Hi, I need a delivery robot for hospital corridors. A logistics operator wants to move medicines, samples and supplies between wards without tying up porters. It drives itself there, opens powered doors for the right person and stays locked otherwise. The cabinet has two tiers, at least 55 litres in all, and carries 20 kg. Staff use a touch screen standing up. The operator runs the fleet and pays for every repair, so a technician with hand tools should change the battery in 20 minutes. Plan on 200 robots a year.

It travels at 0.8 m/s, takes 5 degree ramps and 10 mm lift sills with a load, and turns round within a 1 m circle. Keep it under 550 mm wide, 850 mm long, 1.1 m high and 60 kg empty. It should run four hours on a charge. Their docks supply 54.6 V at 3 A through two level rows of sprung contacts, 24 mm apart, with the middle 122 mm above the floor. The contacts stand 50 mm out of the dock, and each row pushes with 20 N. Floors get mopped and drinks get spilled, so aim for IP43 from above and the sides. Detecting people must reach PL d. A locked door has to hold against a 150 N pull, and the skin should shrug off a 100 N shove.

Build cost should stay under 8,000 euros. We're a small robot integrator with two fitters, and there is tooling money for three hard tools, none much over 600 mm.

# The design

**Loads to design for**

The mass budget is 50 kg, but adding up the pieces comes nearer 54 kg, so I work with 54 + 20 = 74 kg. A 5 degree ramp takes 74 × 9.81 × sin 5° = 63 N. Pulling away at 1.5 m/s² adds 111 N, so the drive must give 174 N. The other cases are the 10 mm sill, the 150 N pull on a locked leaf, and a safety stop going downhill.

**Turning and gripping the floor**

1. **Two driven wheels near the middle, four casters round them.** With the axle at y = -25, the farthest point is a rear guard 423 mm away, so the robot turns in a circle of about 846 mm. An axle in line with the rear casters would put the front corners about 590 mm away and miss the 1 m circle.

2. **Bought hub servos with 140 mm tyres, built-in drivers and brakes.** Each needs 174 × 0.07 / 2 = 6.1 N·m and is rated at 8.5. At 0.8 m/s it turns at 109 rpm. A motor, gearbox and separate brake would give the fitters more to align.

3. **All six wheels are sprung.** On rigid casters the tyres would keep their empty load of 330 N, and 174 N of pull would need a friction of 0.53. Each drive unit has about 53 N/mm, the front casters 10 and the rear ones 5. The tyres therefore take 106 / (106 + 30) = 78% of the cargo. They carry about 480 N, and the friction needed falls to 0.36.

4. **Each drive carrier slides ±15 mm on two 12 mm rods in ball bushings.** The tyre stands 41 mm outboard of the rods, so 240 N tilts the carrier with 9.8 N·m. In plain bushes 57 mm long that is 172 N at each end. At a friction of 0.2 they would hold back 69 N, over half of the 124 N preload.

5. **Front casters are 75 mm, rear ones 50 mm.** The front pair carries about 155 N loaded. On a 10 mm sill it takes 144 N to push 75 mm wheels up, and 207 N for 50 mm. The larger casters hang from steel bridges over wells in the base plate.

**A light frame with the heavy things low**

6. **Three aluminium plates joined by posts and profiles.** The base is 6 mm thick, the chassis and door plates 5 mm. The base's outline of 431 × 661 mm weighs 4.6 kg in aluminium before its openings and 13.4 kg in steel of the same thickness, which would use up the margin to 60 kg. A welded frame would need a large jig and machining afterwards; here the drilled plates set the main positions.

7. **The battery lies behind the axle and draws out to the rear.** The rear posts leave 272 mm for its 260 mm. A hatch from above would have meant emptying the cargo room first.

**Doors that clear their own frame**

8. **Each leaf hangs on a driven link and a guide crank.** The leaf sits flush, 4.5 mm from the front shell. A plain hinge on the guide shaft would carry its outer edge sideways into the shell. The linkage first moves the leaf out, then round the corner. A roller shutter would take cargo room for its drum and tracks.

9. **The guide links are 6 mm stainless steel, hooked round the shell's edge.** A 150 N pull at the leaf's outer edge, 153 mm from the drive pin, acts against a 48.7 mm lever: 471 N. If the lower link takes it all, its bow of 88 mm strains it most at the bends, whose inner radius of 11 mm raises the stress by 1.44: 1.44 × 471 × 88 / 324 = 184 MPa, or 188 with the direct pull, against about 205 MPa yield. The inside of that hook is relieved to R80 to pass the shell.

10. **A 0.5 N·m gearmotor drives through a 16:40 toothed belt.** That gives 1.25 N·m at the shaft. The current limit of 1.5 N·m leaves 1.5 / 0.104 = 14 N at the link's pin, and a stall reverses the door. Soft lip seals suit so weak a drive.

11. **A sprung solenoid bolt locks a cam on the drive shaft.** The worst pull for it is 150 N at the leaf's inner edge, which puts 210 N forward and 111 N sideways on the drive pin: 210 × 0.096 - 111 × 0.041 = 15.6 N·m. At 28 mm radius the bolt sees about 560 N and holds 1,000. A keyed cylinder at the back releases both bolts when the battery is dead.

**Cargo, screen and skin**

12. **The cargo room is a box of aluminium sheet.** It is 372 mm wide and 365 mm high, with about 480 mm of depth behind the doors: 65 litres. The shelf hooks over four pegs and lifts out for cleaning.

13. **The screen is fixed, leaning back 36 degrees, with its middle 917 mm up.** A standing user looks down on it, and there is no joint to wear. Its cable runs inside the hollow neck.

14. **Large skins are 3 mm ABS, formed or bent hot.** Body-sized injection moulds are outside the tooling budget. The front shell and nose curve only one way at any one place, so they are cut flat and bent, which keeps their wall even. The three hard tools go to the sensor bar and the two screen halves, which need true inner faces, bosses or ribs.

**Stopping for people**

15. **A PL d scanner looks out through a slot above the bumper.** It acts through a safety relay, which drops two contactors in series and the brake supply. The brakes give 2 × 5 / 0.07 = 143 N. Loaded down 5 degrees that leaves (143 - 63) / 74 = 1.08 m/s², so the robot needs 0.30 m plus about 0.13 m of reaction. The protective field reaches 0.9 m. Brakes of 3.5 N·m would need 0.64 m, and 10% weaker 0.64 × 37 / 27 = 0.88 m, which with the reaction overruns the field. At the same diameter 3.5 N·m takes 17.5 mm of length and 5 N·m takes 25, so the brake's housing stands 20 mm out of the wheel. The two coils draw 23 W, or 0.96 A, which leaves 0.2 A of the 24 V supply to spare. Their grip on a wet ramp has to be tested. Contact strips front and rear are the last resort.

16. **Wiring comes apart where the robot does.** The rear shell has one plug and the screen has one; the two lock release cords stay tied to the rear shell. Each hub lead has a slack loop ending in a holder, so suspension travel doesn't work its plug. Two trunks rise behind the cargo room to the top bay.

**Making 200 a year**

- Plates: 6061, laser-cut, then drilled, bored and tapped.
- Room walls and side insets: 5052, laser-cut and folded. Brackets: zinc-plated steel.
- Links: 304, laser-cut, on flats that set their angle for welding to turned shafts.
- Side shells, discs, deck, rear shell, bumper, slot liner and door panels: ABS, formed and routed, so their shapes need draft.
- Blocks, lugs and small covers: printed PA12, with no tool to pay for.
- Bought: hubs, casters, gearmotors, belts, locks, batteries, sensors, computer, display and seals.

**Assembly and service**

1. Fit casters, posts and rods to the base plate, then drive units, springs and clips.
2. Fit the base electrics, scanner and slot liner.
3. Build the cabinet on the chassis plate and close the base with it.
4. Fit floor, shelf, ceiling, guide cranks, door frame, leaves and back wall.
5. Build the door drives and neck on the door plate at a bench, lower it on and pin the driven links.
6. Hang insets, side shells and discs, then nose, bumper, front shell and deck.
7. Slide in the battery; fit rear shell and screen.

For a battery change, take out eight screws, unplug the rear shell and set it aside on its release cords, undo the two retainer screws, unplug the pack and draw it out.

**Check against the brief**

- Payload 20 kg, 0.8 m/s, 5 degree ramp: met on drive torque, with at most 10 kg of the load on the shelf. The friction of 0.36 for pulling away is to be tested on a wet ramp.
- Volume: met, 65 litres in two tiers.
- Sill of 10 mm: missed until a run-up is shown to carry it over. From rest the tyre itself needs a friction of 0.60 at the edge. Cargo 140 mm off centre makes the casters need 240 N from 425 N on the tyres, so a wet floor will defeat a standing start. The motion controller must always take a sill with a run-up; the speed for it, and how the robot gets free after a stop halfway, have to be worked out and tried on a wet floor.
- Turning: met, 846 mm.
- Size: met, about 481 × 728 × 989 mm.
- Mass: met by budget at 50 kg and by estimate at 54 kg; to be weighed.
- Four hours: 48 × 12 / 127 W = 4.5 h from a new pack, and under four once the pack has lost 12%. The power board counts the charge and calls for a new pack at 10% lost, when it still gives 4.1 h; the operator pays for it. To be tested.
- Dock: position and pitch met. The contact bars lie about 35 mm behind the rear strip's face, within the dock's 50 mm reach. The two rows push with 40 N, and the brakes hold 143 N.
- IP43: to be tested. The underside is open round the wheels, and the cargo floor's 4 mm lip holds a spill only on the level. On a ramp it runs over, so the floor needs a higher lip or a drain clear of the electrics before release.
- PL d: the scanner has it; the whole chain is to be assessed.
- Locked door: the bolt holds. The link stays below yield by less than a tenth, so it is to be tested with the bonded lugs and their inserts, and made wider if it bends.
- Shove of 100 N: to be tested, mainly on the nose.
- Screen for standing users: to be tried with staff.
- Battery in 20 minutes: to be tested, above all whether the release cords let the rear shell stand clear.
- Tools: met, three, the largest part 457 mm wide.
- Cost: not costed. Formed and bent skins, printed blocks and complete hub units serve it, but a priced parts list has to show the 8,000 euros.
- Right person: not shown. The model has no card reader, so signing in at the touch screen has to be worked out, or a reader added.
- 200 a year: not shown; the assembly hours have to be set against those of two fitters.

One trade-off remains. A hard stop pitches the body, an estimated 1.7 degrees down the ramp, so the motion controller builds normal braking up over 0.3 s, which adds 0.12 m to a stop.

On the main battery alone, the brake-release button would fail with it, and a dead robot could block a corridor or a lift door. A relay on the power board then puts the button on a 24 V reserve battery inside the rear shell. Its 1 Ah feeds both brake coils for about an hour. It isn't recharged: the power board reads its voltage and calls for a new one, which clips in with the rear shell off.

The model that follows has no answer yet to the sill crossing or to a spill in the cargo room on a ramp, and it can't be released until both are settled.

design.py (build123d, millimetres) builds the pieces and their assembly, and ends with product, the parts list, where each made piece names the folder of its shop programs. Its other words: bodies: what moves as one, the first standing still; joins: how the copies of a body hold; joints: a tree, each at 0 in the pose drawn; stops: copies that meet at the end of a range; loops: pins that close a linkage; couples: gears, screws, belts and cables; followers: pushed along until they touch; rolls: how it runs on the floor; springs: their two ends; cables: drawn only; order: each copy with the way it comes from, and how far; show: about six seconds of the product at work; along: threaded on before the wire is fixed; bends: pressed aside as the other moves; carries: the load of its use; yearly: how many are made in a year; spec: the ratings, loads, sizes and flows of such a product; drives: what moves each axis; tools: tool points with their payload. Part 1 of 5:

FILE: design.py
"""Hospital delivery robot: a locked two-tier cabinet with powered doors on a sprung six-wheel base. The doors face -y, which is forward;
left and right are as seen from the front."""
from functools import cache
from math import asin, atan2, cos, degrees, hypot, radians, sin, sqrt, tan

from build123d import *


# ---- Skin
WALL = 3  # formed ABS
SEAM, BOND = 0.5, 0.2  # the gap between skins, and a glue line
SEAT, GLUED, GLAZED = WALL + 0.06, WALL + BOND, WALL + 0.35  # how far under a skin's face a part lies that is screwed to it, bonded to it or set in one of its windows
FRONT_Y, FRONT_LEAN, BOW_R, CORNER_R = -371, 4.4, 700, 42  # the front's crown at floor level; it leans back, and its corners begin outside the door opening
FLANK_X, FLANK_TAPER = 229, 1.2  # the flanks widen toward the rear, which is the front shell's draft
REAR_Y, REAR_LEAN, REAR_X, REAR_R, REAR_DEPTH = 323, 3.5, 221, 33, 42
DECK_Z, DECK_SLOPE, SHOULDER_R, DECK_X = 797, 2, 25, 205
RIM_SEAM_Y, RIM_REAR_Y, RIM_DROP, RIM_RISE, RIM_WIDTH, RIM_R = -32, 289, 42, 5, 36, 40
SKIRT_Z, INSET_X, INSET_T = 30, 216, 1.5
BAND_X, LAP = INSET_X + INSET_T + WALL, WALL + 0.4
DISC_Z, DISC_R, DISC_SCREW_R, DISC_SCREWS, DISC_SEAT_X = 218, 152, 122, 6, 224
DISC_HOLE_R, DISC_HOLE_ANGLE = 139, 32  # two small holes in the outer band, either side of the top
ARCH_Y, ARCH_Z, ARCH_R, ARCH_HEEL_Y = 5, 220, 188, 85
SLIT_R, SLIT_W, SLIT_ANGLES = 191, 4, (74, 119)  # the slit over the arch
# The flank's recess: drop below the deck, front edge's y at z = 420 and its lean, upper and lower radius, the arch's y, z and radius
RECESS_MOUTH = (RIM_DROP, -154, 6, 75, 45, ARCH_Y, ARCH_Z, ARCH_R)
RECESS_FOOT = (62, -104, 5.5, 60, 28, 14, 222, 206)
RECESS_WINDOW = (80, -65, 4.5, 45, 24, 14, 222, 211)
SLOT_Z0, SLOT_Z1, SLOT_END_Y = 118, 175, -160
NOSE_Z, NOSE_Y, PAD_Z, PAD_H, PAD_X, PAD_Y, PAD_T = 66, -280, 85, 26, 96, -246, 2.5
BUMPER_Z0, BUMPER_Z1, BUMPER_Y, BUMPER_STEP, STRIP_Z, STRIP_OUT = 28, 47, -298, 18, 36, 6
GUARD_Z, GUARD_X, GUARD_T, NUB_Z, NUB_H, NUB_OUT = 128, 150, 7, 36, 20, 24
SONAR_D, SONAR_HOLE, SONARS = 19, 16, [(-230, 514), (-230, 494)]
COVER_D, COVER_Y, COVER_Z, COVER_PITCH, COVER_WASHER = 19, -237.5, 213, 21, 16  # the pair of capped screws low on each flank
COVERS = [(COVER_Y - COVER_PITCH / 2, COVER_Z), (COVER_Y + COVER_PITCH / 2, COVER_Z)]
BAR_Z, BAR_Y, BAR_X, BAR_CHIN, BAR_FACET, BAR_BACK_Y, BAR_SEAM_Y = 708, -319, 189, 723, 38, -196, -212
WINDOW_Z, CAMERA_WINDOW, RANGE_WINDOW, RANGE_X = 750, (206, 38), (44, 36), 145
DOOR_X, DOOR_Z0, DOOR_Z1, DOOR_SAG_R, DOOR_LOW_R, DOOR_TOP_R, DOOR_GAP, DOOR_SPLIT = 195, 203, 688, 900, 62, 22, 4, 1.2
NOTCH_Z, NOTCH_X0, NOTCH_X1, TRIM_GAP, TRIM_DEPTH = 667, 79, 92, 2, 5
BUTTON_AT, BUTTON_D, BUTTON_HOLE = (178, -181), 24, 19.2
SCREEN_Y, SCREEN_Z, SCREEN_TILT = -167, 917, 36
SCREEN_W, SCREEN_H, SCREEN_DROP, SCREEN_R, SCREEN_T, BEZEL_T = 322, 194, 7, 30, 22, 9
DISPLAY_W, DISPLAY_H, DOTS, DOT_PITCH, DOT_D, DOT_V = 223, 126, 9, 26, 7, -82
NECK_Y, NECK_W, NECK_D, NECK_R, NECK_T, NECK_TOP = -116, 124, 50, 14, 3, 850
HEEL_FOOT, HEEL_TOP, HEEL_R, HEEL_SEAT = 24, 3, 30, 2  # the neck's back slopes out to the deck

SLOT_X, SLOT_WALL_Y, SLOT_WALL_R, SLOT_WELL, SLOT_WELL_Y, LIDAR_Y, LIDAR_HOLE = 225, -238, 370, (226, 52), -316, -326, 54
LINER_FLOOR, TAPE_T = 3.2, 1.1
COVE_Z, COVE_TOP = 744, 764  # up the rear shell's own lean
STOP_AT, SOCKET_AT, SWITCH_AT, DOCK_Z, DOCK_WINDOW, DOCK_PITCH = (0, 670), (-50, 420), (50, 420), 122, (104, 52), 24
DECK_STOP_AT, STOP_HOLE = (172, 28), 22.3  # the second stop button stands on the deck, beside a prop
BRAKE_BUTTON_AT, RELEASE_AT, REAR_PLUG_AT, REAR_PLUG = (0, 420), (0, 590), (0, 300), (84, 30, 22)
REAR_SONAR_AT, RECEIVER_AT, REAR_STRIP_AT, REAR_STRIP = (110, 176), (0, 176), (0, 46), (290, 24, 34)
RESERVE_AT, RESERVE = (-158, REAR_PLUG_AT[1]), (54, 54, 38)  # the brake button's own battery, beside the rear plug
DOCK_T, DOCK_SCREW_X, NUT_H, TERMINAL_T, TERMINAL_L = 6, 32, 2.4, 0.8, 14
VENTS, VENT_SLOTS, VENT_W, VENT_H, VENT_PITCH, SPEAKER_AT = [(95, 660), (95, 520), (95, 265)], 7, 48, 5, 9, (95, 520)

# ---- Frame
BASE_Z, BASE_T, CHASSIS_Z, PLATE_Z, PLATE_T, PLATE_X = 70, 6, 198, 725, 5, 215.5
BASE_TOP, CHASSIS_TOP, PLATE_TOP = BASE_Z + BASE_T, CHASSIS_Z + PLATE_T, PLATE_Z + PLATE_T
POST, POST_X, POST_Y, POST_HOLE_Z = 20, INSET_X - 10, 90, 130
POSTS, UPRIGHTS = [(POST_X, -POST_Y), (POST_X, POST_Y), (70, -170), (146, 275)], [(POST_X, -120), (120, 240)]  # each on both sides; the battery slides out between the rear posts
BRACKET_X, BRACKET_DROP, BRACKET_REACH, BRACKET_T, BRACKET_W, BRACKET_SCREWS = 172, 20, 22, 2, 28, (-7, 7)
BRACKETS_AT = [(BRACKET_X, BASE_Z), (BRACKET_X, CHASSIS_Z), (BRACKET_X, PLATE_Z), (30, PLATE_Z)]  # the last pair backs the stop button
INSET_FRONT_Y, INSET_Z0, INSET_SCREW_X, INSET_SCREWS_Y = -135, 26, 203, (-70, 65, 200)
SHELL_SCREW, NOSE_SCREW, TOE_SCREW, BLOCK_W, NOSE_BLOCK_H, TOE_PAD = (199, -182), (209, -184), (130, -314), 18, 34, 44
FLANK_BRACKET_W, FLANK_BRACKET_SCREW, RIB_Z, RIB_W, RIB_T, RIB_L = 72, (-26, 28), 186.5, 36, 6, 132  # the rib's height runs up the front's own lean
BUMPER_SCREWS, STRIP_LEAD, LINER_BOSSES = [(48, -335)], (-95, -322), [(50, -270), (112, -262)]
DECK_FOOT, FRONT_FOOT, TRUNK_AT, MOTOR_LEAD_AT, GROMMET_HOLE = (190, 235), (80, -175), (72, 222), (0, -55), 28
DECK_PROPS, PROP_Y, DECK_WELL, DRIVER_HOLE, WELL_FLOOR = (-186, 0, 186), 60, (26, -77), 9, 3
LEDGE_ENDS, LEDGE_LEG_Y, LEDGE_W, LEDGE_H = (-170, RIM_SEAM_Y - 2), -155, 14, 16
PEG_D, PEG_BARB, PEG_HOLE, GROMMET_LIP = 6, 0.6, 11, 2
NECK_PORTS = [(54, NECK_Y - 17), (54, NECK_Y + 17)]
NECK_SCREW_X, NECK_SCREW_Z, SCREEN_PLUG, SCREEN_PLUG_Z = 28, 838, (36, 16, 12), 816

# ---- Running gear
TRACK, TYRE_D, TYRE_W, AXLE_D, AXLE_FLATS = 320, 140, 45, 16, 12
AXLE_Y, AXLE_Z, TRAVEL = -25, TYRE_D / 2, 15  # the axle lies under the loaded robot's centre of mass
BRAKE_D, BRAKE_L = 76, 20  # the brake's housing on the hub's outer face
CARRIER_X, CARRIER_T, CARRIER_Z0, CARRIER_Z1, CARRIER_WING, CARRIER_STEM, CAP_SCREW_Y = 119, 30, 95, 135, 62, 24, 16
ROD_D, ROD_Y, ROD_SEAT, SEAT_LEAD, STOP_T = 12, 45, 2.5, 0.5, 4  # each rod stands in a bored seat in both plates
ROD_L, ROD_BUSH_D, ROD_BUSH_L, ROD_BUSH_Z = CHASSIS_Z - BASE_TOP + 2 * ROD_SEAT, 21, 57, CARRIER_Z0 + 3  # linear ball bushing LM12LUU
# All six wheels are sprung. Empty, the tyres carry 330 N, the front casters 110 N and the rear ones 95 N; the helper springs pass three quarters of the cargo to the tyres.
# A stop at 1.5 m/s2 down 5 degrees pitches the body 1.7 degrees, with all wheels down.
SPRING_D, SPRING_WIRE, SPRING_COILS, SPRING_FREE = 28, 2.2, 9, 82  # 1.5 N/mm; 37 N each as fitted, and 14 N against the clip with the wheel hanging
CLIP_Z, CLIP_D, CLIP_GROOVE, CLIP_T = CHASSIS_Z - 2, 20, 10, 1.2  # DIN 6799; it keeps spring and guide on the rod while the chassis plate is off
HELPER_D, HELPER_L, HELPER_STUD = 30, CHASSIS_Z - CARRIER_Z1 + 1, 10  # 50 N/mm; the empty robot squeezes it by 1 mm
SPRING_Z, SPRING_L = CARRIER_Z1, CLIP_Z - CARRIER_Z1 - 3
CASTER_AT, CASTER_D, CASTER_W, CASTER_TRAIL, CASTER_HOLES = (167, 212), 50, 42, 18, (54, 54)  # far enough in to swivel clear of the skirt
# With 20 kg aboard, a 10 mm sill takes 145 N at the casters against 480 N on the tyres; with the cargo 140 mm off centre, 240 N against 425 N at worst
FRONT_CASTER_AT, FRONT_CASTER_D, FRONT_CASTER_HOLES = (168, -226), 75, (54, 42)
CASTER_STROKE, FRONT_CASTER_STROKE = (-9, 8), (-5, 5)  # the wheel's droop and bump
ARM_REACH, ARM_RISE, ARM_W, ARM_PIN, ARM_STOP_R, FORK_W, CASTER_SPRING_D, CASTER_SPRING_Y = 30, 8, 8, 5, 13, 15.6, 12, 15  # a caster's trailing arm, from its pivot to the axle
BRIDGE_Z, BRIDGE_T, BRIDGE_W, BRIDGE_SPAN, BRIDGE_SCREWS, CASTER_WELL = 97, 3, 68, 96, (130, 46), 98
MUDGUARD_X, MUDGUARD_Z, MUDGUARD_T, MUDGUARD_W, MUDGUARD_SPAN, MUDGUARD_SCREWS = 164, 160, 1.5, 56, 156, 184

# ---- Cargo room
ROOM_X, ROOM_Y, ROOM_T, FLOOR_Z, FLOOR_T, CEILING_Z, SHELF_Z, SHELF_T = 186, 190, 1.5, 263, 4, 632.5, 448, 2
WALL_SCREW_X, FOOT_SCREWS_Y, CEILING_SCREWS_Y, BACK_SCREWS_Z = 201, (-50, 50), (-80, 150), (290, 450, 600)
PEGS_Y, PEG_Z, FLOOR_SPACERS, DIVIDER_TABS, CAMERAS_Z = (-200, 120), 430, [(60, -270), (150, -90), (150, 150)], (-150, 100), (420, 600)
FRAME_DEPTH, FRAME_X, MOUTH_Z0, MOUTH_Z1, CAMERAS_X = 9, 206, 272, 622, 40
PANEL_X, PANEL_Z, PANEL_DEPTH, PANEL_EDGE, PANEL_ENDS = 95, 455, 26, 90.5, (-231, 210)
GASKET_W, GASKET_T, LIP_T, LIP_PRESS, MEETING_LIP = 8, 1, 0.8, 0.35, 6
COVE_W, COVE_H, DIVIDER_SLOT, POCKET = 6, 4, (4, 33), 2.5  # the floor's seal, and its blind pockets for the divider

# ---- Door drive of the right leaf
DRIVE_AT, DRIVE_PIN, GUIDE_PIN, GUIDE_AT, DOOR_SWING = (138, -240), (42, -281), (126, -291), (202, -250), 120
DRIVE_BENDS, UPPER_BENDS, LOWER_BENDS = [(56, -245)], [(214, -204), (186, -197), (146, -219)], [(200, -152), (134, -186), (100, -263)]
RELIEF_R, RELIEF_ARC = 80, (107, 110)  # about the guide shaft, with its start and sweep: there the lower link passes the door opening's edge
LINK_T, LINK_W, LINKS_Z, BUSH_D, BUSH_FLANGE, PIN_D, LUG_T = 6, 18, (240, 637), 8, 0.8, 6, 11
LUG_RISE, PIN_L, DRIVE_PIN_L, END_PLAY = LINK_T + BUSH_FLANGE, 8, 10, 1
HINGE_PIN_L, LOWER_LUG_T = 7, 6  # the leaf is hung on a pin in the lower link, and the upper link's shoulder screw keeps it there
DRIVE_PIN_Z = LINKS_Z[1] + LUG_RISE + LUG_T
DRIVE_LINK_Z = DRIVE_PIN_Z + (DRIVE_PIN_L - LUG_RISE) / 2 + BUSH_FLANGE  # it floats 1.6 either way on its pin: the guide links carry the leaf
GUIDE_D, SHAFT_D, HOUSING_Z, HOUSING_PILOT, HOUSING_SCREW_R = 14, 12, 672, 30, 20.5
FLAT, JOURNAL_D, JOURNAL_L, JOURNAL_TIP, SHAFT_BUSH_D = 2, 8, 9, 2.5, 11  # a flat of this depth clocks each link on its shaft
SHAFT_FLANGE = JOURNAL_L - PLATE_T
BEARING_D, BEARING_W, ABUTMENT = 24, 6, 15  # ball bearing 6901, and the shoulder on its inner ring
KEY_W, KEY_L, KEY_SEAT, KEYWAY, HUB_R = 4, 20, 2.5, 7.8, 13  # DIN 6885 A
CAM_Z, CAM_T, CAM_R, CAM_PILOT, TAB_R, TAB_ANGLE, CAM_SCREW_R, CAM_HOLE = 735, 4, 32, 20, 39, 52, 20, 5.5  # the wide holes let the cam be set by 2 degrees either way
LOCK_ANGLE, LOCK_STROKE, LOCK_H, BOLT_D, BOLT_TIP, BOLT_Z = 208, 10, 16, 8, 24.5, CAM_Z + CAM_T / 2
# Toothed belt HTD 350-5M-9 on pulleys of 40 and 16 teeth
LARGE_TEETH, SMALL_TEETH, LARGE_PULLEY, SMALL_PULLEY, GROOVE_W, GROOVE_DEPTH, BELT_SPAN = 40, 16, 62.5, 24.3, 3.3, 2.2, 103.2
BELT_Z, BELT_W, BELT_T, LARGE_SET_Z, SMALL_SET_Z, SMALL_HUB_R = 746, 9, 1.7, 764, 739, 9
MOTOR_AT, MOTOR_D, MOTOR_L, MOTOR_SHAFT_D, MOTOR_FLAT, MOTOR_PILOT, MOTOR_PCD = (DRIVE_AT[0], DRIVE_AT[1] + BELT_SPAN), 36, 84, 8, 3.5, 22, 28
MOTOR_PLATE_T, MOTOR_SLIDE = 3, 3  # the plate slides so far either way, and is clamped with 30 N on the belt
FINGER_ANGLE, FINGER_R, FINGER_W, STOP_PIN_D = 245, 42, 8, 10  # the cam's finger meets the stop pin when the door is open
SWITCH_T, SWITCH_PRESS, SWITCH_SPARE = 10.3, 2, 1  # the tab presses an end switch in by this much, and leaves it some overtravel
MOTOR_SCREWS, SWITCH_SCREWS, LOCK_SCREWS = [(27, -12), (27, 12)], [(50, 5), (60, -17)], [(r, s * 15.5) for r in (44, 58) for s in (-1, 1)]

# ---- Electrics
BATTERY, BATTERY_Y, STRAP_Y, STRAP_W, STRAP_T, STRAP_SCREWS = (260, 150, 72), 208, 212, 50, 1.5, [(145, 199), (145, 225)]
BATTERY_PAD_X, BATTERY_PAD_T, STRAP_H = 105, 3, BATTERY[2] + 2  # the strap squeezes its pads by a third
BATTERY_SOCKET, RETAINER_X, RETAINER_Y, RETAINER_T = (45, 81), POSTS[-1][0], POSTS[-1][1] + POST / 2, 3
HOLDER_AT, HOLDER_REACH, HOLDER_TURN, HOLDER_H, HUB_LEAD = (76, 12), 26.5, 34, 86, 7  # the eye stands 68 above the board, clear of the hub's plug
POWER_BOARD, POWER_AT, DOOR_BOARD, DOOR_BOARD_AT, BOARD_T, BOARD_RISE, BOARD_INSET, BOARD_R = (130, 110), (0, AXLE_Y), (120, 90), (100, 30), 1.6, 10, 5, 3
# The boards' sockets, about each board's middle
POWER_SOCKETS = {"charger": (-44, 42), "dock": (-26, 42), "battery": (0, 42), "switch": (24, 42), "trunk": (39, 42), "left hub": (-54, 22), "right hub": (54, 22),
                 "left resistor": (-54, -12), "right resistor": (54, -12), "relay": (-40, -42), "controller": (-15, -37), "contactor": (30, -42), "precharge": (8, -42), "thermistor": (-15, 42)}
DOOR_SOCKETS = {"trunk": (-8, 36), "radio": (12, 36), "fan": (-40, 37), "computer": (-50, 12), "left motor": (-52, -4), "right motor": (-52, -23),
                **{name: (x, -37) for name, x in {"left range": -44, "left shut": -33, "left open": -23, "left lock": -11, "right lock": 3, "right open": 15,
                                                  "right range": 26, "right shut": 36, "button": 45}.items()}}
# Flanged units: size, and where each stands on the base plate or the door plate
BASE_UNITS = {"Motion controller": ((100, 60, 28), [(0, -142)]), "Safety relay": ((60, 45, 75), [(-46, 86)]), "Contactor": ((46, 40, 52), [(36, 87), (107, 87)]),
              "Braking resistor": ((28, 50, 16), [(-184, 135), (184, 135)]), "Cliff sensor": ((20, 16, 14), [(-186, 268), (186, 268)])}
TOP_UNITS = {"Computer": ((130, 110, 42), [(-100, 40)]), "Radio": ((90, 56, 22), [(110, 150)])}
EAR, FAN_AT, FAN, FAN_HOLES, LIDAR_EAR, CLIFF_HOLE = 6, (-100, 160), 60, 50, 32, 10
FLOOR_CAMERA, FLOOR_CAMERA_AT, FLOOR_CAMERA_DIP, FLOOR_CAMERA_EAR = (44, 18, 22), (68, -329), 20, (10, 7)
CAMERA, CAMERA_Y, CAMERA_SCREW_X, CAMERA_FOOT_Y = (99, 23, 20), -276, 22, -258
SCREEN_SCREWS = [(138, 68), (138, -82), (60, 79)]

CLEAR = {3: 3.4, 4: 4.5, 5: 5.5, 6: 6.6}
PITCH = {3: 0.5, 4: 0.7, 5: 0.8, 6: 1}
SUNK = {3: 6.8, 4: 9}
CLINCH_HOLE, BRIDGE_NUT_HOLE, STANDOFF_D, STANDOFF_HOLE = 5.4, 6.4, 7.1, 7
WINDOW_T, CONTACT_T, HOUSING_T, SCREEN_PLATE_T, WASHER_T = 2, 3, 6, 3, 0.8


LOW = (Align.CENTER, Align.CENTER, Align.MIN)
ADD, CUT, KEEP = Mode.ADD, Mode.SUBTRACT, Mode.INTERSECT
SIDES = (-1, 1)
FRONT = Plane(Location((0, FRONT_Y, 0), (-FRONT_LEAN, 0, 0)))
REAR = Plane(Location((0, REAR_Y, 0), (REAR_LEAN, 0, 0)))
DECK = Plane(Location((0, 0, DECK_Z), (DECK_SLOPE, 0, 0)))
SCREEN = Plane(Location((0, SCREEN_Y, SCREEN_Z), (90 - SCREEN_TILT, 0, 0)))
FACE = Plane.XZ  # x and z as seen from the front; its normal is -y


def slope(angle):
    return tan(radians(angle))


def polar(r, angle, about=(0, 0)):
    return about[0] + r * cos(radians(angle)), about[1] + r * sin(radians(angle))


def both(points):
    """The points on the left and on the right."""
    return [(s * p[0], *p[1:]) for p in points for s in SIDES]


def level(z):
    return Plane.XY.offset(z)


def front_y(x, z, depth=0):
    """Where the bowed front lies, depth behind its outer face."""
    return FRONT_Y + z * slope(FRONT_LEAN) + (BOW_R - sqrt((BOW_R - depth) ** 2 - x * x)) / cos(radians(FRONT_LEAN))


def flank_x(y, z, depth=0):
    return FLANK_X + FRONT.to_local_coords(Vector(0, y, z)).Y * slope(FLANK_TAPER) - depth / cos(radians(FLANK_TAPER))


def rear_y(z, depth=0):
    return REAR_Y - z * slope(REAR_LEAN) - depth / cos(radians(REAR_LEAN))


def deck_z(y, depth=0):
    return DECK_Z + y * slope(DECK_SLOPE) - depth / cos(radians(DECK_SLOPE))


def flank(depth=0):
    """The right flank as a plane whose own x and y run with y and z."""
    o, along, up = (Vector(flank_x(y, z, depth), y, z) for y, z in ((0, 0), (1, 0), (0, 1)))
    return Plane(o, along - o, (along - o).cross(up - o))


def mirrored(piece, plane=Plane.YZ):
    with BuildPart() as part:
        add(piece.mirror(plane))
    return part.part


def corner(face, at, radius):
    """The face with the corner nearest to this point rounded."""
    return face.fillet_2d(radius, [min(face.vertices(), key=lambda v: hypot(v.X - at[0], v.Y - at[1]))])


def polygon(points):
    """A face through points (x, y), or (x, y, radius) where the corner is round."""
    face = Face(Wire.make_polygon([p[:2] for p in points]))
    face = face if face.normal_at().Z > 0 else Face(Wire.make_polygon([p[:2] for p in points[::-1]]))
    for p in points:
        if len(p) > 2:
            face = corner(face, p, p[2])
    return face


def symmetric(half):
    """A polygon from the points of its right half."""
    return polygon([(s * p[0], *p[1:]) for s in SIDES for p in half[::s]])


def prism(face, plane, start, end):
    """The face, drawn on plane and extruded along its normal from start to end."""
    with BuildPart() as part:
        extrude(plane.offset(start) * face, end - start, dir=plane.z_dir)
    return part.part


def lofted(*sections):
    """A straight-sided solid through (face, plane) pairs."""
    with BuildPart() as part:
        loft([plane * face for face, plane in sections], ruled=True)
    return part.part


def rounded(w, h, r, at=(0, 0)):
    with BuildSketch() as sketch:
        with Locations(at):
            RectangleRounded(w, h, r) if r < min(w, h) / 2 else SlotOverall(max(w, h), min(w, h), rotation=90 * (h > w))
    return sketch.face()


def circle(d, at=(0, 0)):
    return Face(Wire.make_circle(d / 2, Plane((*at, 0))))


def block(x0, x1, y0, y1, z0, z1):
    return Solid.make_box(x1 - x0, y1 - y0, z1 - z0, Plane((x0, y0, z0)))


def rod(d, plane, start, end, at=(0, 0)):
    return Solid.make_cylinder(d / 2, end - start, Plane(plane.from_local_coords((*at, start)), plane.x_dir, plane.z_dir))


def turned(profile):
    """A solid of revolution about z through points (radius, z)."""
    with BuildPart() as part:
        with BuildSketch(Plane.XZ):
            add(polygon(profile))
        revolve(axis=Axis.Z)
    return part.part


# ---------------------------------------------------------------- Outer forms; depth gives the same form so far under the surface
def flanks(depth, length, crown=0):
    x = lambda y: FLANK_X + y * slope(FLANK_TAPER) - depth / cos(radians(FLANK_TAPER))
    return polygon([(s * x(y), crown + y) for s, y in ((-1, -60), (1, -60), (1, length), (-1, length))])


def plan(depth, length=420, crown=0):
    """The body seen from above: bowed front, round corners and tapered flanks, its crown at y = crown."""
    with BuildSketch() as sketch:
        with Locations((0, crown + BOW_R)):
            Circle(BOW_R - depth)
        add(flanks(depth, length, crown), mode=KEEP)
        fillet(sketch.vertices().sort_by(Axis.Y)[:2], CORNER_R - depth)
    return sketch.face()


@cache
def hull(depth):
    with BuildPart() as part:
        add(prism(plan(depth), FRONT, -60, 900))
        split(bisect_by=DECK.offset(-depth), keep=Keep.BOTTOM)
        fillet(part.faces().sort_by(Axis.Z)[-1].edges().sort_by(Axis.Y)[:-1], SHOULDER_R - depth)
    return part.part


def bow(depth):
    """All that lies behind the bowed front."""
    return rod(2 * (BOW_R - depth), FRONT, -100, 950, (0, BOW_R))


def recess(sizes, grow=0):
    """The flank's recess, seen from the side: open to the rear and downward, behind the arch."""
    drop, y, lean, top_r, low_r, arch_y, arch_z, arch_r = sizes
    y, arch_r, top_r, low_r, drop = y - grow, arch_r - grow, top_r + grow, low_r + grow, drop - grow
    heel = (ARCH_HEEL_Y + (arch_y + arch_r - ARCH_Y - ARCH_R) * 1.5, SKIRT_Z)
    up, across, middle = Vector(sin(radians(lean)), cos(radians(lean))), Vector(cos(radians(lean)), -sin(radians(lean))), Vector(arch_y, arch_z)
    start = Vector(y, 420) + across * low_r
    along = (middle - start).dot(up)
    centre = start + up * (along + sqrt((arch_r + low_r) ** 2 - (middle - start).length ** 2 + along ** 2))
    top_y = y + (deck_z(y + 30, drop) - 420) * slope(lean)
    with BuildSketch() as sketch:
        with BuildLine():
            hook = TangentArc(centre - across * low_r, centre + (middle - centre).normalized() * low_r, tangent=-up)
            crown = TangentArc(hook @ 1, (arch_y + arch_r, arch_z), tangent=hook % 1)
            back = TangentArc(crown @ 1, heel, tangent=(0, -1))
            Polyline(back @ 1, (heel[0] - 40, -30), (420, -30), (420, deck_z(420, drop)), (top_y, deck_z(top_y, drop)), hook @ 0)
        make_face()
    return corner(sketch.face(), (top_y, 760), top_r)


def arch(y, z, r, heel=(ARCH_HEEL_Y, SKIRT_Z)):
    """The wheel arch: upright in front, round above, and drawn in to its heel behind."""
    with BuildSketch() as sketch:
        with BuildLine():
            crown = CenterArc((y, z), r, 180, -180)
            back = TangentArc(crown @ 1, heel, tangent=(0, -1))
            Polyline(back @ 1, (heel[0] - 40, -30), (y - r, -30), crown @ 0)
        make_face()
    return sketch.face()


def door_outline(grow=0):
    """Both doors together, seen from the front."""
    with BuildSketch() as sketch:
        with Locations((0, DOOR_Z0 + DOOR_SAG_R)):
            Circle(DOOR_SAG_R + grow)
        with Locations((0, (DOOR_Z1 + grow) / 2)):
            Rectangle(2 * (DOOR_X + grow), DOOR_Z1 + grow, mode=KEEP)
        fillet(sketch.vertices().sort_by(Axis.Y)[:2], DOOR_LOW_R + grow)
        fillet(sketch.vertices().group_by(Axis.Y)[-1], DOOR_TOP_R + grow)
    return sketch.face()


def leaf_outline(shrink=0):
    """The right leaf, with its half of the notch."""
    with BuildSketch() as sketch:
        add(door_outline(-shrink))
        add(polygon([(DOOR_SPLIT + shrink, 0), (300, 0), (300, 720), (NOTCH_X1 + shrink + 20, 720), (NOTCH_X0 + shrink, NOTCH_Z - shrink, 8), (DOOR_SPLIT + shrink, NOTCH_Z - shrink)]), mode=KEEP)
    return corner(sketch.face(), (NOTCH_X1, DOOR_Z1), 8)


def slot_outline():
    return rounded(400, SLOT_Z1 - SLOT_Z0, 23, (SLOT_END_Y - 200, (SLOT_Z0 + SLOT_Z1) / 2))


@cache
def front_shell_outline():
    """What the nose and the front shell keep of the flank, seen from the side."""
    tip_y = RECESS_MOUTH[1] + RECESS_MOUTH[4] - 4
    with BuildSketch() as sketch:
        add(polygon([(-420, NOSE_Z), (NOSE_Y - 26, NOSE_Z, 12), (NOSE_Y, SKIRT_Z, 12), (tip_y, SKIRT_Z), (tip_y, 500), (RIM_SEAM_Y, 500), (RIM_SEAM_Y, 830),
                     (BAR_SEAM_Y + 5, 830), (BAR_SEAM_Y - 1, DECK_Z - 20, 40), (BAR_SEAM_Y - 30, BAR_Z, 28), (-420, BAR_Z)]))
        add([recess(RECESS_MOUTH), arch(ARCH_Y, ARCH_Z, ARCH_R + SEAM), slot_outline()], mode=CUT)
    return sketch.faces().sort_by(Axis.Y)


def nose_slot():
    return rounded(2 * PAD_X + 16, PAD_H - 6, 99, (0, PAD_Z))


def make_front_shell():
    """Cut flat and bent hot over a form, like the nose, so that its wall is the sheet's all over."""
    with BuildPart() as part:
        add(hull(0))
        add(hull(WALL), mode=CUT)
        add(prism(front_shell_outline()[1], Plane.YZ, -300, 300), mode=KEEP)
        add(block(-DECK_X - SEAM, DECK_X + SEAM, BAR_SEAM_Y - 20, 0, DECK_Z - 30, 830), mode=CUT)
        add(draped(door_outline(DOOR_GAP + SEAM), -SEAM, 2 * WALL), mode=CUT)
        add([rod(d, Plane.YZ, -300, 300, at) for d, spots in ((SONAR_HOLE, SONARS), (CLEAR[5], COVERS)) for at in spots], mode=CUT)
    return part.part


def make_nose():
    with BuildPart() as part:
        add(hull(0))
        add(hull(WALL), mode=CUT)
        add(prism(front_shell_outline()[0], Plane.YZ, -300, 300), mode=KEEP)
        add(prism(nose_slot(), FACE, 270, 400), mode=CUT)
    return part.part


@cache
def side_form(depth):
    """The right side shell's form: band, bevel, the lap behind the front shell, the arch and the dish for the disc."""
    ease, base, lap = 0.36 * depth, Plane.YZ.offset(BAND_X - depth), flank(LAP + depth)
    heel = lambda grow: (ARCH_HEEL_Y + 1.5 * grow, SKIRT_Z)
    with BuildPart() as part:
        add(block(190, 260, -230, 300, 0, 800))
        split(bisect_by=lap, keep=Keep.BOTTOM)
        add(lofted((recess(RECESS_FOOT, ease), base), (recess(RECESS_MOUTH, ease), lap), (recess(RECESS_MOUTH, ease + 2), flank(depth - 5))), mode=CUT)
        bevel = ((-0.2 - ease, LAP + 0.2 + depth), (-11 - ease, depth))
        add(lofted(*((arch(ARCH_Y, ARCH_Z, ARCH_R + grow, heel(grow)), flank(down)) for grow, down in bevel)))
        add(Plane((BAND_X - depth, 0, DISC_Z), z_dir=(1, 0, 0)) * turned([(0, 0), (DISC_R - 4 + 0.7 * depth, 0, 7 + depth), (DISC_R + 6 + 0.67 * depth, 24.5), (0, 24.5)]), mode=CUT)
    return part.part


@cache
def side_shell_outline():
    """The right side shell's edge, seen from the side."""
    seam = lambda z: (rear_y(z, REAR_DEPTH) - SEAM, z)
    with BuildSketch() as sketch:
        add([recess(RECESS_MOUTH, 9), arch(ARCH_Y, ARCH_Z, ARCH_R + 1), polygon([(-150, 290), (-50, 290), (-50, 430), (-150, 430)])])
        fillet([v for v in sketch.vertices() if abs(v.X + 150) < 0.01], 8)
        add(polygon([(-300, SKIRT_Z), seam(SKIRT_Z), seam(830), (-300, 830)]), mode=KEEP)
        add([recess(RECESS_WINDOW), slot_outline()], mode=CUT)
        with Locations((0, DISC_Z)):
            Circle(DISC_R - 16, mode=CUT)
    return sketch.face()


def arch_slit():
    with BuildSketch() as sketch:
        with BuildLine(mode=Mode.PRIVATE):
            way = CenterArc((ARCH_Y, ARCH_Z), SLIT_R, SLIT_ANGLES[0], SLIT_ANGLES[1] - SLIT_ANGLES[0])
        SlotArc(way, SLIT_W)
    return sketch.face()


@cache
def make_right_side_shell():
    with BuildPart() as part:
        add(side_form(0))
        add(side_form(WALL), mode=CUT)
        add(prism(side_shell_outline(), Plane.YZ, 200, 270), mode=KEEP)
        add(prism(arch_slit(), Plane.YZ, 200, 270), mode=CUT)
    return part.part


def make_left_side_shell():
    return mirrored(make_right_side_shell())


def disc_form(depth):
    """The disc about its own axis, its seat at z = 0: a sloping outer band, a groove for the screws and a crowned centre."""
    e, z = 0.4 * depth, WALL - depth
    return turned([(0, -20), (DISC_R + 10, -20), (DISC_R + 10, z + 8), (DISC_R - 4 + e, z + 8, 4), (DISC_SCREW_R + 11 + e, z + 4.5, 4), (DISC_SCREW_R + 6 + e, z), (DISC_SCREW_R - 7 - e, z),
                   (DISC_SCREW_R - 12 - e, z + 5, 4), (40, z + 8, 600), (0, z + 8)])


def disc_screws():
    return [polar(DISC_SCREW_R, 90 + k * 360 / DISC_SCREWS) for k in range(DISC_SCREWS)]


def disc_holes():
    return [*disc_screws(), *(polar(DISC_HOLE_R, 90 + s * DISC_HOLE_ANGLE) for s in SIDES)]


def make_disc():
    with BuildPart() as part:
        add(disc_form(0))
        add(disc_form(WALL), mode=CUT)
        Cylinder(DISC_R - 1, 60, mode=KEEP)
        with Locations(*disc_holes()):
            Hole(4.5 / 2)
    return part.part


def deck_form(depth):
    """In the deck's own frame: the rim with its skirt, and the flat top inside it."""
    def rim(inset):
        x = lambda y: flank_x(y, deck_z(y, RIM_DROP), inset)
        return polygon([(s * x(y), y, RIM_R - inset) for s, y in ((-1, inset - 270), (1, inset - 270), (1, RIM_REAR_Y - inset), (-1, RIM_REAR_Y - inset))])

    def well(grow):
        x, y, step = flank_x(0, DECK_Z) - RIM_WIDTH + grow, RIM_REAR_Y - RIM_WIDTH + grow, RIM_SEAM_Y + 2 + grow
        return polygon([(-280, -300), (280, -300), (280, step), (x, step, 22 - grow), (x, y, 16 + grow), (-x, y, 16 + grow), (-x, step, 22 - grow), (-280, step)])

    draft, below = 1.5, 10
    with BuildPart() as part:
        add(lofted(*((rim(depth + (z + RIM_DROP) * slope(draft)), level(z)) for z in (-RIM_DROP - below, RIM_RISE - depth))))
        fillet(part.faces().sort_by(Axis.Z)[-1].edges(), 12 - depth)
        steps = ((-3, 0), (1, 0.7), (4, 1.9), (7, 3.7), (12, 7))  # the rim rises in a hollow curve
        add(lofted(*((well(grow + 0.25 * depth), level(z - depth)) for grow, z in steps)), mode=CUT)
    return part.part


def deck_outline():
    return symmetric([(DECK_X, BAR_SEAM_Y + 1), (DECK_X, RIM_SEAM_Y + 2, 3.2), (260, RIM_SEAM_Y + 2), (260, 320)])


def deck_holes():
    return [rounded(NECK_W + 1.6, NECK_D + 1.8, NECK_R + 0.8, (0, NECK_Y - 0.1)), circle(BUTTON_HOLE, BUTTON_AT), circle(STOP_HOLE, DECK_STOP_AT),
            *(circle(DRIVER_HOLE, at) for at in both([DECK_WELL]))]


def make_deck():
    with BuildPart() as part:
        add(deck_form(0))
        add(deck_form(WALL), mode=CUT)
        add(prism(deck_outline(), Plane.XY, -RIM_DROP, 20), mode=KEEP)
        add([prism(face, Plane.XY, -20, 20) for face in deck_holes()], mode=CUT)
    return part.part


def make_deck_seal():
    """On the deck's front and side edges, as the front shell and the sensor bar squeeze it."""
    edge = symmetric([(DECK_X + SEAM + 0.2, BAR_SEAM_Y + 0.2), (DECK_X + SEAM + 0.2, RIM_SEAM_Y - 2)])
    return prism(edge - deck_outline(), Plane.XY, -GLUED - 0.2, -0.2)


def make_neck_seal():
    """Lines the deck's opening; its lip stands above the deck and hugs the neck."""
    section = lambda grow: rounded(NECK_W + 2 * grow, NECK_D + 2 * grow, NECK_R + grow, (0, NECK_Y))
    with BuildPart() as part:
        add([prism(deck_holes()[0], DECK, -WALL, 0), lofted((section(3), DECK), (section(0.8), DECK.offset(2.5)))])
        add(prism(section(-0.2), Plane.XY, PLATE_TOP, NECK_TOP), mode=CUT)
    return part.part


def bar_form(depth):
    """The sensor bar's brow with its facets, on the lap that lies behind the front shell."""
    d, r = GLUED + depth, BOW_R - depth
    crease = (BAR_X, BAR_Y + BOW_R - sqrt(BOW_R ** 2 - BAR_X ** 2))
    with BuildPart() as part:
        with Locations((0, BAR_Y + BOW_R, 0)):
            add(turned([(0, BAR_Z - 12), (r - 19, BAR_Z - 12 + 0.3 * depth), (r, BAR_CHIN + 0.3 * depth), (r, 830), (0, 830)]))
        add(block(-260, 260, -340, BAR_BACK_Y + 30, 600, 840), mode=KEEP)
        for s in SIDES:
            split(bisect_by=Plane((s * crease[0], crease[1], 0), z_dir=(s * cos(radians(BAR_FACET)), -sin(radians(BAR_FACET)), 0)).offset(-depth), keep=Keep.BOTTOM)
        fillet([e for e in part.edges() if abs(abs(e.center().X) - BAR_X) < 6 and e.center().Z > BAR_CHIN + 9 and e.center().Z < 820], 12 - depth)
        split(bisect_by=DECK.offset(-d), keep=Keep.BOTTOM)
        fillet([e for e in part.faces().sort_by(Axis.Z)[-1].edges() if e.center().Y < -220 and abs(e.center().X) < 250], 7 - depth)
        with BuildPart(mode=KEEP) as trunk:
            add(prism(flanks(d, 260), FRONT, 560, 900))
            split(bisect_by=DECK.offset(-d), keep=Keep.BOTTOM)
            fillet([e for e in trunk.faces().sort_by(Axis.Z)[-1].edges() if abs(e.center().X) > 100], SHOULDER_R - d)
        with BuildPart() as lap:
            add(prism(plan(d, 145), FRONT, 560, 900))
            split(bisect_by=level(BAR_CHIN + 10 - depth), keep=Keep.BOTTOM)
            top = lap.faces().sort_by(Axis.Z)[-1]
            chamfer(top.edges().sort_by(Axis.Y)[:-1], 12 - 0.45 * depth, 18 - 0.7 * depth, reference=top)
    return part.part


def bar_windows():
    return [rounded(*CAMERA_WINDOW, 99, (0, WINDOW_Z)), *(rounded(*RANGE_WINDOW, 8, (s * RANGE_X, WINDOW_Z)) for s in SIDES)]


def bar_outside():
    """As the mould's cavity gives it; its lower edge has draft."""
    with BuildPart() as part:
        add(bar_form(0))
        split(bisect_by=FACE.offset(-BAR_BACK_Y), keep=Keep.TOP)
        split(bisect_by=Plane(Location((0, BAR_BACK_Y, BAR_Z - 10), (-1, 0, 0))), keep=Keep.TOP)
    return part.part


def make_sensor_bar():
    with BuildPart() as part:
        add(bar_outside())
        add(bar_form(WALL), mode=CUT)
        add([prism(face, FACE, 270, 340) for face in bar_windows()], mode=CUT)
    return part.part


@cache
def rear_form(depth):
    """In its own leaning frame, the outer face at y = 0: round corners, and a cove that flares out under the rim."""
    def section(side, back):
        x, y = REAR_X + side - depth, back - depth
        return polygon([(-x - 0.4, -REAR_DEPTH - 12), (x + 0.4, -REAR_DEPTH - 12), (x - 1.3, y, REAR_R + back - depth), (1.3 - x, y, REAR_R + back - depth)])

    with BuildPart() as part:
        cove = ((0, -8), (1.2, -2), (3.6, 4), (20, 30))  # flare and height
        add(lofted((section(0, 0), level(-20)), *((section(flare, 0.55 * flare), level(COVE_Z + z + 0.33 * depth)) for flare, z in cove)))
    return part.part


def rear_spot(x, z, depth=0):
    """A plane on the rear shell at this height, its normal pointing out and its y up."""
    return Plane((x, rear_y(z), z), x_dir=(-1, 0, 0), z_dir=REAR.y_dir).offset(-depth)


def rear_holes():
    """Seen from the front, in the shell's own x and z: fixing holes, panel holes, and the slots for air and sound."""
    up = lambda x, z: (x, z / cos(radians(REAR_LEAN)))
    holes = [(d, up(*at)) for d, spots in ((4.5, both([(x, z - BRACKET_DROP) for x, z in BRACKETS_AT])), (STOP_HOLE, [STOP_AT]), (10, [REAR_STRIP_AT]),
                                           (19.2, [SOCKET_AT, SWITCH_AT, BRAKE_BUTTON_AT, RELEASE_AT]), (SONAR_HOLE, [*both([REAR_SONAR_AT]), RECEIVER_AT])) for at in spots]
    slots = [rounded(VENT_W, VENT_H, 99, (x, up(x, z)[1] + (k - VENT_SLOTS // 2) * VENT_PITCH)) for x, z in both(VENTS) for k in range(VENT_SLOTS)]
    return holes, [*slots, rounded(*DOCK_WINDOW, 8, up(0, DOCK_Z))]


def make_rear_shell():
    holes, slots = rear_holes()
    with BuildPart() as part:
        add(rear_form(0))
        add(rear_form(WALL), mode=CUT)
        add(block(-260, 260, -REAR_DEPTH, 30, SKIRT_Z, COVE_TOP), mode=KEEP)
        add([prism(face, FACE, -20, 20) for face in [*slots, *(circle(*hole) for hole in holes)]], mode=CUT)
    return part.part


@cache
def bumper_form(depth):
    """A lip for the contact strip, and a wall set back under the nose."""
    with BuildPart() as part:
        for z0, z1, back in ((BUMPER_Z0 - 10, BUMPER_Z1 - depth, 1), (BUMPER_Z0 - 10, BASE_Z - depth, BUMPER_STEP)):
            with BuildPart() as tier:
                add(lofted(*((plan(back + depth + (z - BUMPER_Z1) * slope(3), 130, FRONT_Y + BUMPER_Z1 * slope(FRONT_LEAN)), level(z)) for z in (z0, z1))))
                fillet(tier.faces().sort_by(Axis.Z)[-1].edges().sort_by(Axis.Y)[:-1], 4 - depth)
        ledge = [f for f in part.faces().filter_by(Plane.XY) if abs(f.center().Z - BUMPER_Z1 + depth) < 0.01][0]
        wall = part.faces().sort_by(Axis.Z)[-1].bounding_box()
        fillet([e for e in ledge.edges() if wall.min.Y - 6 < e.bounding_box().min.Y and e.bounding_box().max.X < wall.max.X + 6 and e.bounding_box().min.X > wall.min.X - 6], 2 + depth)
    return part.part


def make_bumper():
    with BuildPart() as part:
        add(bumper_form(0))
        add(bumper_form(WALL), mode=CUT)
        add(block(-260, 260, -400, BUMPER_Y, BUMPER_Z0, 90), mode=KEEP)
        add([rod(d, Plane.XY, 55, 90, at) for d, at in bumper_holes()], mode=CUT)
        add(rod(5, FACE, 340, 380, (STRIP_LEAD[0], STRIP_Z)), mode=CUT)  # for the contact strip's lead
    return part.part


def bumper_holes():
    return [*((4.5, at) for at in both([*BUMPER_SCREWS, TOE_SCREW])), (10, STRIP_LEAD)]

@cache
def liner_form(depth):
    """The lidar slot's floor with its shallow well, the bowed back wall and the top flange."""
    wall_y, floor, top, r = SLOT_WALL_Y + depth, SLOT_Z0 - depth * LINER_FLOOR / WALL, CHASSIS_Z - depth, SLOT_WALL_R - depth
    well = lambda grow: rounded(SLOT_WELL[0] + 2 * grow, SLOT_WELL[1] + 2 * grow, 14 + grow, (0, SLOT_WELL_Y))
    with BuildPart() as part:
        with Locations((0, wall_y + r, 0)):
            add(turned([(0, 90), (r + 260, 90), (r + 260, floor), (r, floor, 18 + depth), (r - 4, top, 8 - depth), (0, top)]))
        add(block(-250, 250, -390, -120, 80, 220), mode=KEEP)
        add(lofted((well(0.35 * depth - 2), level(SLOT_Z0 - depth - 3)), (well(0.35 * depth + 5), level(floor + 1))), mode=CUT)
    return part.part


def slot_liner_outline():
    with BuildSketch() as sketch:
        add(plan(LAP, 300, FRONT_Y + SLOT_Z0 * slope(FRONT_LEAN)))
        add(symmetric([(SLOT_X, -400), (SLOT_X, SLOT_END_Y + 6), (SLOT_X - 11, SLOT_END_Y + 11), (SLOT_X - 40, SLOT_END_Y + 11), (40, SLOT_WALL_Y + 26)]), mode=KEEP)
    return sketch.face()


def make_slot_liner():
    with BuildPart() as part:
        add(liner_form(0))
        add(liner_form(WALL), mode=CUT)
        add(prism(slot_liner_outline(), Plane.XY, 100, 220), mode=KEEP)
        add(rod(LIDAR_HOLE, Plane.XY, 100, 130, (0, LIDAR_Y)), mode=CUT)
    return part.part


def bow_skin(outline, depth0, depth1):
    with BuildPart() as part:
        add(bow(depth0))
        add(bow(depth1), mode=CUT)
        add(prism(outline, FACE, 250, 400), mode=KEEP)
    return part.part


def draped(outline, depth, thickness=WALL):
    """A sheet that is cut flat and draped to the bow, so that its edges are square to it."""
    skin = bow_skin(outline, depth, depth + 1).faces().filter_by(GeomType.CYLINDER).sort_by(SortBy.AREA)[-2:]
    with BuildPart() as part:
        thicken(skin.sort_by(Axis.Y)[0], -thickness)
    return part.part


@cache
def make_right_door_skin():
    return draped(leaf_outline(), 0)


def make_left_door_skin():
    return mirrored(make_right_door_skin())


@cache
def make_right_corner_pad():
    outer = prism(plan(-PAD_T, 200), FRONT, 30, 140)
    with BuildPart() as part:
        add(outer)
        add(prism(plan(0, 210), FRONT, 20, 150), mode=CUT)
        with BuildPart(mode=KEEP):
            add(prism(rounded(200, PAD_H, 99, (PAD_X + 100, PAD_Z)), FACE, 200, 400))
            add(prism(rounded(200, PAD_H + 0.4, 99, (PAD_Y - 100, PAD_Z)), Plane.YZ, 0, 300), mode=KEEP)
        fillet([e for e in part.edges() if outer.shell().distance_to(e @ 0.5) < 0.01 and abs((e % 0.25).Z) < 0.9], 1.5)
    return part.part


def make_left_corner_pad():
    return mirrored(make_right_corner_pad())


# ---------------------------------------------------------------- Trim, and the blocks that are bonded to the skins
def nose_window_outline():
    return rounded(2 * PAD_X + 30, PAD_H + 6, 4, (0, PAD_Z))


def make_nose_window():
    return draped(nose_window_outline(), WALL + TAPE_T, WINDOW_T)


def make_window_tape():
    return bow_skin(nose_window_outline() - nose_slot(), WALL, WALL + TAPE_T)


def make_recess_trim():
    """Lies in the doors' notch: a sunken field between two slanted cheeks."""
    outline = lambda inset: symmetric([(NOTCH_X0 - inset, NOTCH_Z + TRIM_GAP), (NOTCH_X1 - 1 - inset, DOOR_Z1)])
    with BuildPart() as part:
        add(bow_skin(outline(TRIM_GAP), 1, FRAME_DEPTH - BOND))
        add(bow_skin(outline(TRIM_GAP + WALL), 0, TRIM_DEPTH), mode=CUT)
    return part.part


def make_contact_strip():
    crown = FRONT_Y + BUMPER_Z1 * slope(FRONT_LEAN)
    with BuildPart() as part:
        add(prism(plan(-STRIP_OUT, 120, crown), Plane.XY, BUMPER_Z0 + 1, BUMPER_Z1 - 3))
        fillet(part.edges().group_by(Axis.Z)[0] + part.edges().group_by(Axis.Z)[-1], 2)
        add(bumper_form(0), mode=CUT)
        add(block(-260, 260, -400, BUMPER_Y - 1, 0, 90), mode=KEEP)
    return part.part


@cache
def make_right_rear_guard():
    """In the rear shell's frame."""
    x = REAR_X + GUARD_T - 2
    screw = (BRACKET_X, (BASE_Z - BRACKET_DROP) / cos(radians(REAR_LEAN)))
    with BuildPart() as part:
        add(prism(polygon([(GUARD_X, -60), (x - 12, -60), (x - 12, -30), (x - 4, -30), (x - 4, GUARD_T, REAR_R), (GUARD_X, GUARD_T, 5)]), Plane.XY, SKIRT_Z, GUARD_Z))
        fillet([e for e in part.edges().group_by(Axis.Z)[-1] if e.center().Y > -25], 4)
        with BuildPart() as nub:
            add(prism(rounded(x - 20 - GUARD_X, 2 * NUB_OUT, 10, ((x - 8 + GUARD_X) / 2, 0)), Plane.XY, NUB_Z - NUB_H / 2, NUB_Z + NUB_H / 2 + 4))
            fillet(nub.edges().group_by(Axis.Z)[0] + nub.edges().group_by(Axis.Z)[-1], 3)
        add(rear_form(0), mode=CUT)
        add([rod(CLEAR[4], FACE, -40, 5, screw), rod(9, FACE, -40, -GUARD_T, screw)], mode=CUT)
    return max(part.solids(), key=lambda s: s.volume)


def make_left_rear_guard():
    return mirrored(make_right_rear_guard())


def flank_block(at, z, height, inner):
    """A block about its screw whose outer face lies on the inside of the flank."""
    reach = (flank_x(at[1], z + height / 2, GLUED) - at[0]) * cos(radians(FLANK_TAPER))
    return prism(polygon([(-inner, -BLOCK_W / 2, 3), (reach, -BLOCK_W / 2), (reach, BLOCK_W / 2), (-inner, BLOCK_W / 2, 3)]), Plane.XY, 0, height)


def make_shell_block():
    with BuildPart() as part:
        add(flank_block(SHELL_SCREW, PLATE_TOP, 20, 5.5))
        add([rod(CLEAR[4], Plane.XY, 0, 20), block(-6, 6, -10, 10, 8, 21)], mode=CUT)
    return part.part


def make_nose_block():
    """Its screw stands behind the caster's plate. Its middle is at z = 0, so that the left one is the right one turned over."""
    with BuildPart() as part:
        with Locations((0, -1 - BLOCK_W / 2, -NOSE_BLOCK_H / 2)):
            add(flank_block(NOSE_SCREW, BASE_TOP, NOSE_BLOCK_H, 3))
        Cylinder(7, NOSE_BLOCK_H)
        Hole(2.5)
    return part.part


TOE_TURN = degrees(atan2(TOE_SCREW[1] - front_y(0, PAD_Z) - BOW_R, TOE_SCREW[0]))


def make_toe_block():
    """Carries the nose's bow on the base plate: a bonding pad, and a web that runs back along -x to its screw."""
    inside = bow(GLUED).moved(Location((*TOE_SCREW, BASE_TOP), (0, 0, TOE_TURN)).inverse())
    with BuildPart() as part:
        add(prism(polygon([(x, s * y, *r) for s in SIDES for x, y, *r in [(-6, 6, 5), (26, 6, 8), (26, TOE_PAD / 2, 2), (45, TOE_PAD / 2)][::-s]]), Plane.XY, 0, NOSE_BLOCK_H))
        add(inside, mode=KEEP)
        add(prism(polygon([(-7, 12), (24, NOSE_BLOCK_H), (-7, NOSE_BLOCK_H)]), FACE, -TOE_PAD, TOE_PAD), mode=CUT)
        Cylinder(2.5, 9, align=LOW, mode=CUT)
    return part.part


def make_lip_rib():
    """Bonded behind the lip over the lidar slot; it leads a pull on the lip to the screws in the flanks."""
    with BuildPart() as part:
        with BuildSketch():
            add(plan(GLUED, RIB_L))
            add(plan(GLUED + RIB_W, RIB_L + 1), mode=CUT)
        extrude(amount=RIB_T)
    return part.part


def pillar(height, hole=0, depth=0, lean=0):
    """A hollow post with a wide bonding head, and a seat in its foot if it has a hole."""
    with BuildPart() as part:
        add(turned([(0, 0), (7.5, 0), (7.5, height - 9), (12, height - 4), (12, height + 2), (4.5, height + 2), (4.5, depth + 3), (0, depth + 3)]))
        if hole:
            Cylinder(hole / 2, depth, align=LOW, mode=CUT)
        split(bisect_by=Plane(Location((0, 0, height), (lean, 0, 0))), keep=Keep.BOTTOM)
    return part.part


def make_liner_boss():
    return pillar(SLOT_Z0 - LINER_FLOOR - 0.15 - BASE_TOP, 5, 9)


def make_deck_foot():
    return pillar(deck_z(DECK_FOOT[1], WALL) - PLATE_TOP, 5, 9, DECK_SLOPE)


def make_front_foot():
    """Its barbed peg pops into a grommet in the door plate, and pulls out again by hand."""
    r, neck = PEG_D / 2, -PLATE_T - 2 * GROMMET_LIP
    with BuildPart() as part:
        add(pillar(deck_z(FRONT_FOOT[1], WALL) - PLATE_TOP - GROMMET_LIP, lean=DECK_SLOPE))
        add(turned([(0, 0), (r, 0), (r, neck), (r + PEG_BARB, neck - 1), (r + PEG_BARB, neck - 2), (r - 1.5, neck - 7), (0, neck - 7)]))
    return part.part


def make_deck_well():
    """Its bore leads screw and driver down from the top of the deck, behind the neck."""
    with BuildPart() as part:
        add(pillar(deck_z(DECK_WELL[1], WALL) - PLATE_TOP, lean=DECK_SLOPE))
        Cylinder(CLEAR[4] / 2, WELL_FLOOR, align=LOW, mode=CUT)
    return part.part


def make_deck_ledge():
    """Lies under the seam between deck and front shell, and carries both edges. Its rear leg stands on the inset's flange."""
    top, legs = lambda y, down=0: (y, deck_z(y, SEAT + down) - PLATE_TOP), ((LEDGE_LEG_Y, 0), (INSET_SCREWS_Y[0], INSET_T))
    front, rear = LEDGE_ENDS
    with BuildPart() as part:
        add(prism(polygon([top(front), (*top(front, LEDGE_H), 6), (*top(rear, LEDGE_H), 12), top(rear)]), Plane.YZ, -LEDGE_W / 2, LEDGE_W / 2))
        chamfer(part.faces().sort_by(Axis.Z)[-1].edges(), 0.8)
        for y, z in legs:
            add(rod(LEDGE_W - 0.5, Plane.XY, z, top(y, LEDGE_H / 2)[1], (0, y)))
            add([rod(DRIVER_HOLE - 1, Plane.XY, z + WELL_FLOOR, 80, (0, y)), rod(CLEAR[4], Plane.XY, 0, 10, (0, y))], mode=CUT)
    return part.part


def make_deck_prop():
    return pillar(deck_z(PROP_Y, WALL) - PLATE_TOP, lean=DECK_SLOPE)


def make_lead_holder():
    """The hub's lead snaps into its eye, so that the suspension's travel doesn't work on the plug."""
    eye = (-HOLDER_REACH, 0)
    with BuildPart() as part:
        Cylinder(6, HOLDER_H, align=LOW)
        with BuildSketch(level(HOLDER_H)):
            add(rounded(HOLDER_REACH + 12, 12, 99, (-HOLDER_REACH / 2, 0)))
            add([circle(HUB_LEAD, eye), polygon([(eye[0] - x, s * y) for s in SIDES for x, y in [(0, 2.9), (3, 2.9), (7, 4.4)][::s]])], mode=CUT)
        extrude(amount=-6)
        Cylinder(2.5, 9, align=LOW, mode=CUT)
    return part.part


def bar_bow(depth):
    return rod(2 * (BOW_R - depth), Plane.XY, 700, 800, (0, BAR_Y + BOW_R))


LENS_Y, LENS = CAMERA_Y - CAMERA[1] - 2, (CAMERA_WINDOW[0] - 26, CAMERA_WINDOW[1] - 10)


def make_camera_bezel():
    """A funnel from the bar's long opening down to the camera's window."""
    w, h = CAMERA_WINDOW
    oval = lambda w, h: rounded(w, h, 99, (0, WINDOW_Z))
    with BuildPart() as part:
        add(prism(oval(w + 8, h + 4), FACE, -LENS_Y + 2, 330))
        add(bar_bow(GLAZED), mode=KEEP)
        with BuildPart():
            add(prism(oval(w - 0.4, h - 0.4), FACE, -LENS_Y + 2, 330))
            add(bar_bow(0), mode=KEEP)
        add(lofted((oval(*LENS), FACE.offset(-LENS_Y + 1)), (oval(w - 4, h - 3), FACE.offset(-BAR_Y - 7)), (oval(w - 3, h - 3), FACE.offset(-BAR_Y + 1))), mode=CUT)
    return part.part


def make_camera_window():
    return prism(rounded(LENS[0] + 14, LENS[1] + 10, 99), Plane.XY, 0, WINDOW_T)


RANGE_TURN = degrees(atan2(RANGE_X, sqrt(BOW_R ** 2 - RANGE_X ** 2)))
RANGE = Plane((RANGE_X, BAR_Y + BOW_R - sqrt(BOW_R ** 2 - RANGE_X ** 2), WINDOW_Z), (cos(radians(RANGE_TURN)), sin(radians(RANGE_TURN)), 0), (sin(radians(RANGE_TURN)), -cos(radians(RANGE_TURN)), 0))


def make_range_window():
    """Fills the bar's small opening and frames the range sensor."""
    w, h = RANGE_WINDOW
    with BuildPart() as part:
        add(prism(rounded(w + 8, h + 4, 10), RANGE, -6.5, 0))
        add(bar_bow(GLAZED), mode=KEEP)
        with BuildPart():
            add(prism(rounded(w - 0.4, h - 0.4, 7.8, (RANGE_X, WINDOW_Z)), FACE, 280, 330))
            split(bisect_by=RANGE.offset(-6.5), keep=Keep.TOP)
            add(bar_bow(-0.5), mode=KEEP)
        add(prism(rounded(20.4, 20.4, 2.2), RANGE, -8, 2), mode=CUT)
    return part.part


def make_dock_holder():
    """Fills the rear shell's window and comes off with the shell, whose face is z = 0."""
    w, h = DOCK_WINDOW
    with BuildPart() as part:
        add([prism(rounded(w - 1, h - 1, 7.5), Plane.XY, -SEAT, 1), prism(rounded(w + 24, h + 24, 12), Plane.XY, -DOCK_T, -SEAT)])
        with Locations(*dock_screws()):
            Hole(CLEAR[3] / 2)
    return part.part


def dock_screws():
    return both([(DOCK_SCREW_X, s * DOCK_PITCH / 2) for s in SIDES])


def make_dock_contact():
    with BuildPart() as part:
        add(prism(rounded(84, 14, 99), Plane.XY, 0, CONTACT_T))
        with Locations(*((x, 0, CONTACT_T) for x, y in dock_screws()[:2])):
            CounterSinkHole(CLEAR[3] / 2, SUNK[3] / 2, counter_sink_angle=90)
    return part.part


# ---------------------------------------------------------------- Screen and neck
def screen_outline(inset=0):
    return rounded(SCREEN_W - 2 * inset, SCREEN_H - 2 * inset, SCREEN_R - inset, (0, -SCREEN_DROP))


SCREEN_WALL, SCREEN_DRAFT, PANEL, PANEL_T, SIDE_KEY_Z, MOUNT_SCREWS = 2.5, 1.5, (235, 143), 6, -11, [(55, -40), (55, -15)]


def screen_half(z, inset=0):
    """From the seam to z, with draft."""
    return lofted((screen_outline(inset), level(-BEZEL_T)), (screen_outline(inset + abs(z + BEZEL_T) * slope(SCREEN_DRAFT)), level(z)))


def cones(d, z0, z1, spots):
    """Drafted pins, d across at z0."""
    return [Solid.make_cone(d / 2, d / 2 - abs(z1 - z0) * slope(1), abs(z1 - z0), Plane((*at, z0), z_dir=(0, 0, z1 - z0))) for at in spots]


def bezel_form():
    with BuildPart() as part:
        add(screen_half(0))
        chamfer(part.edges().group_by(Axis.Z)[-1], 1.5)
    return part.part
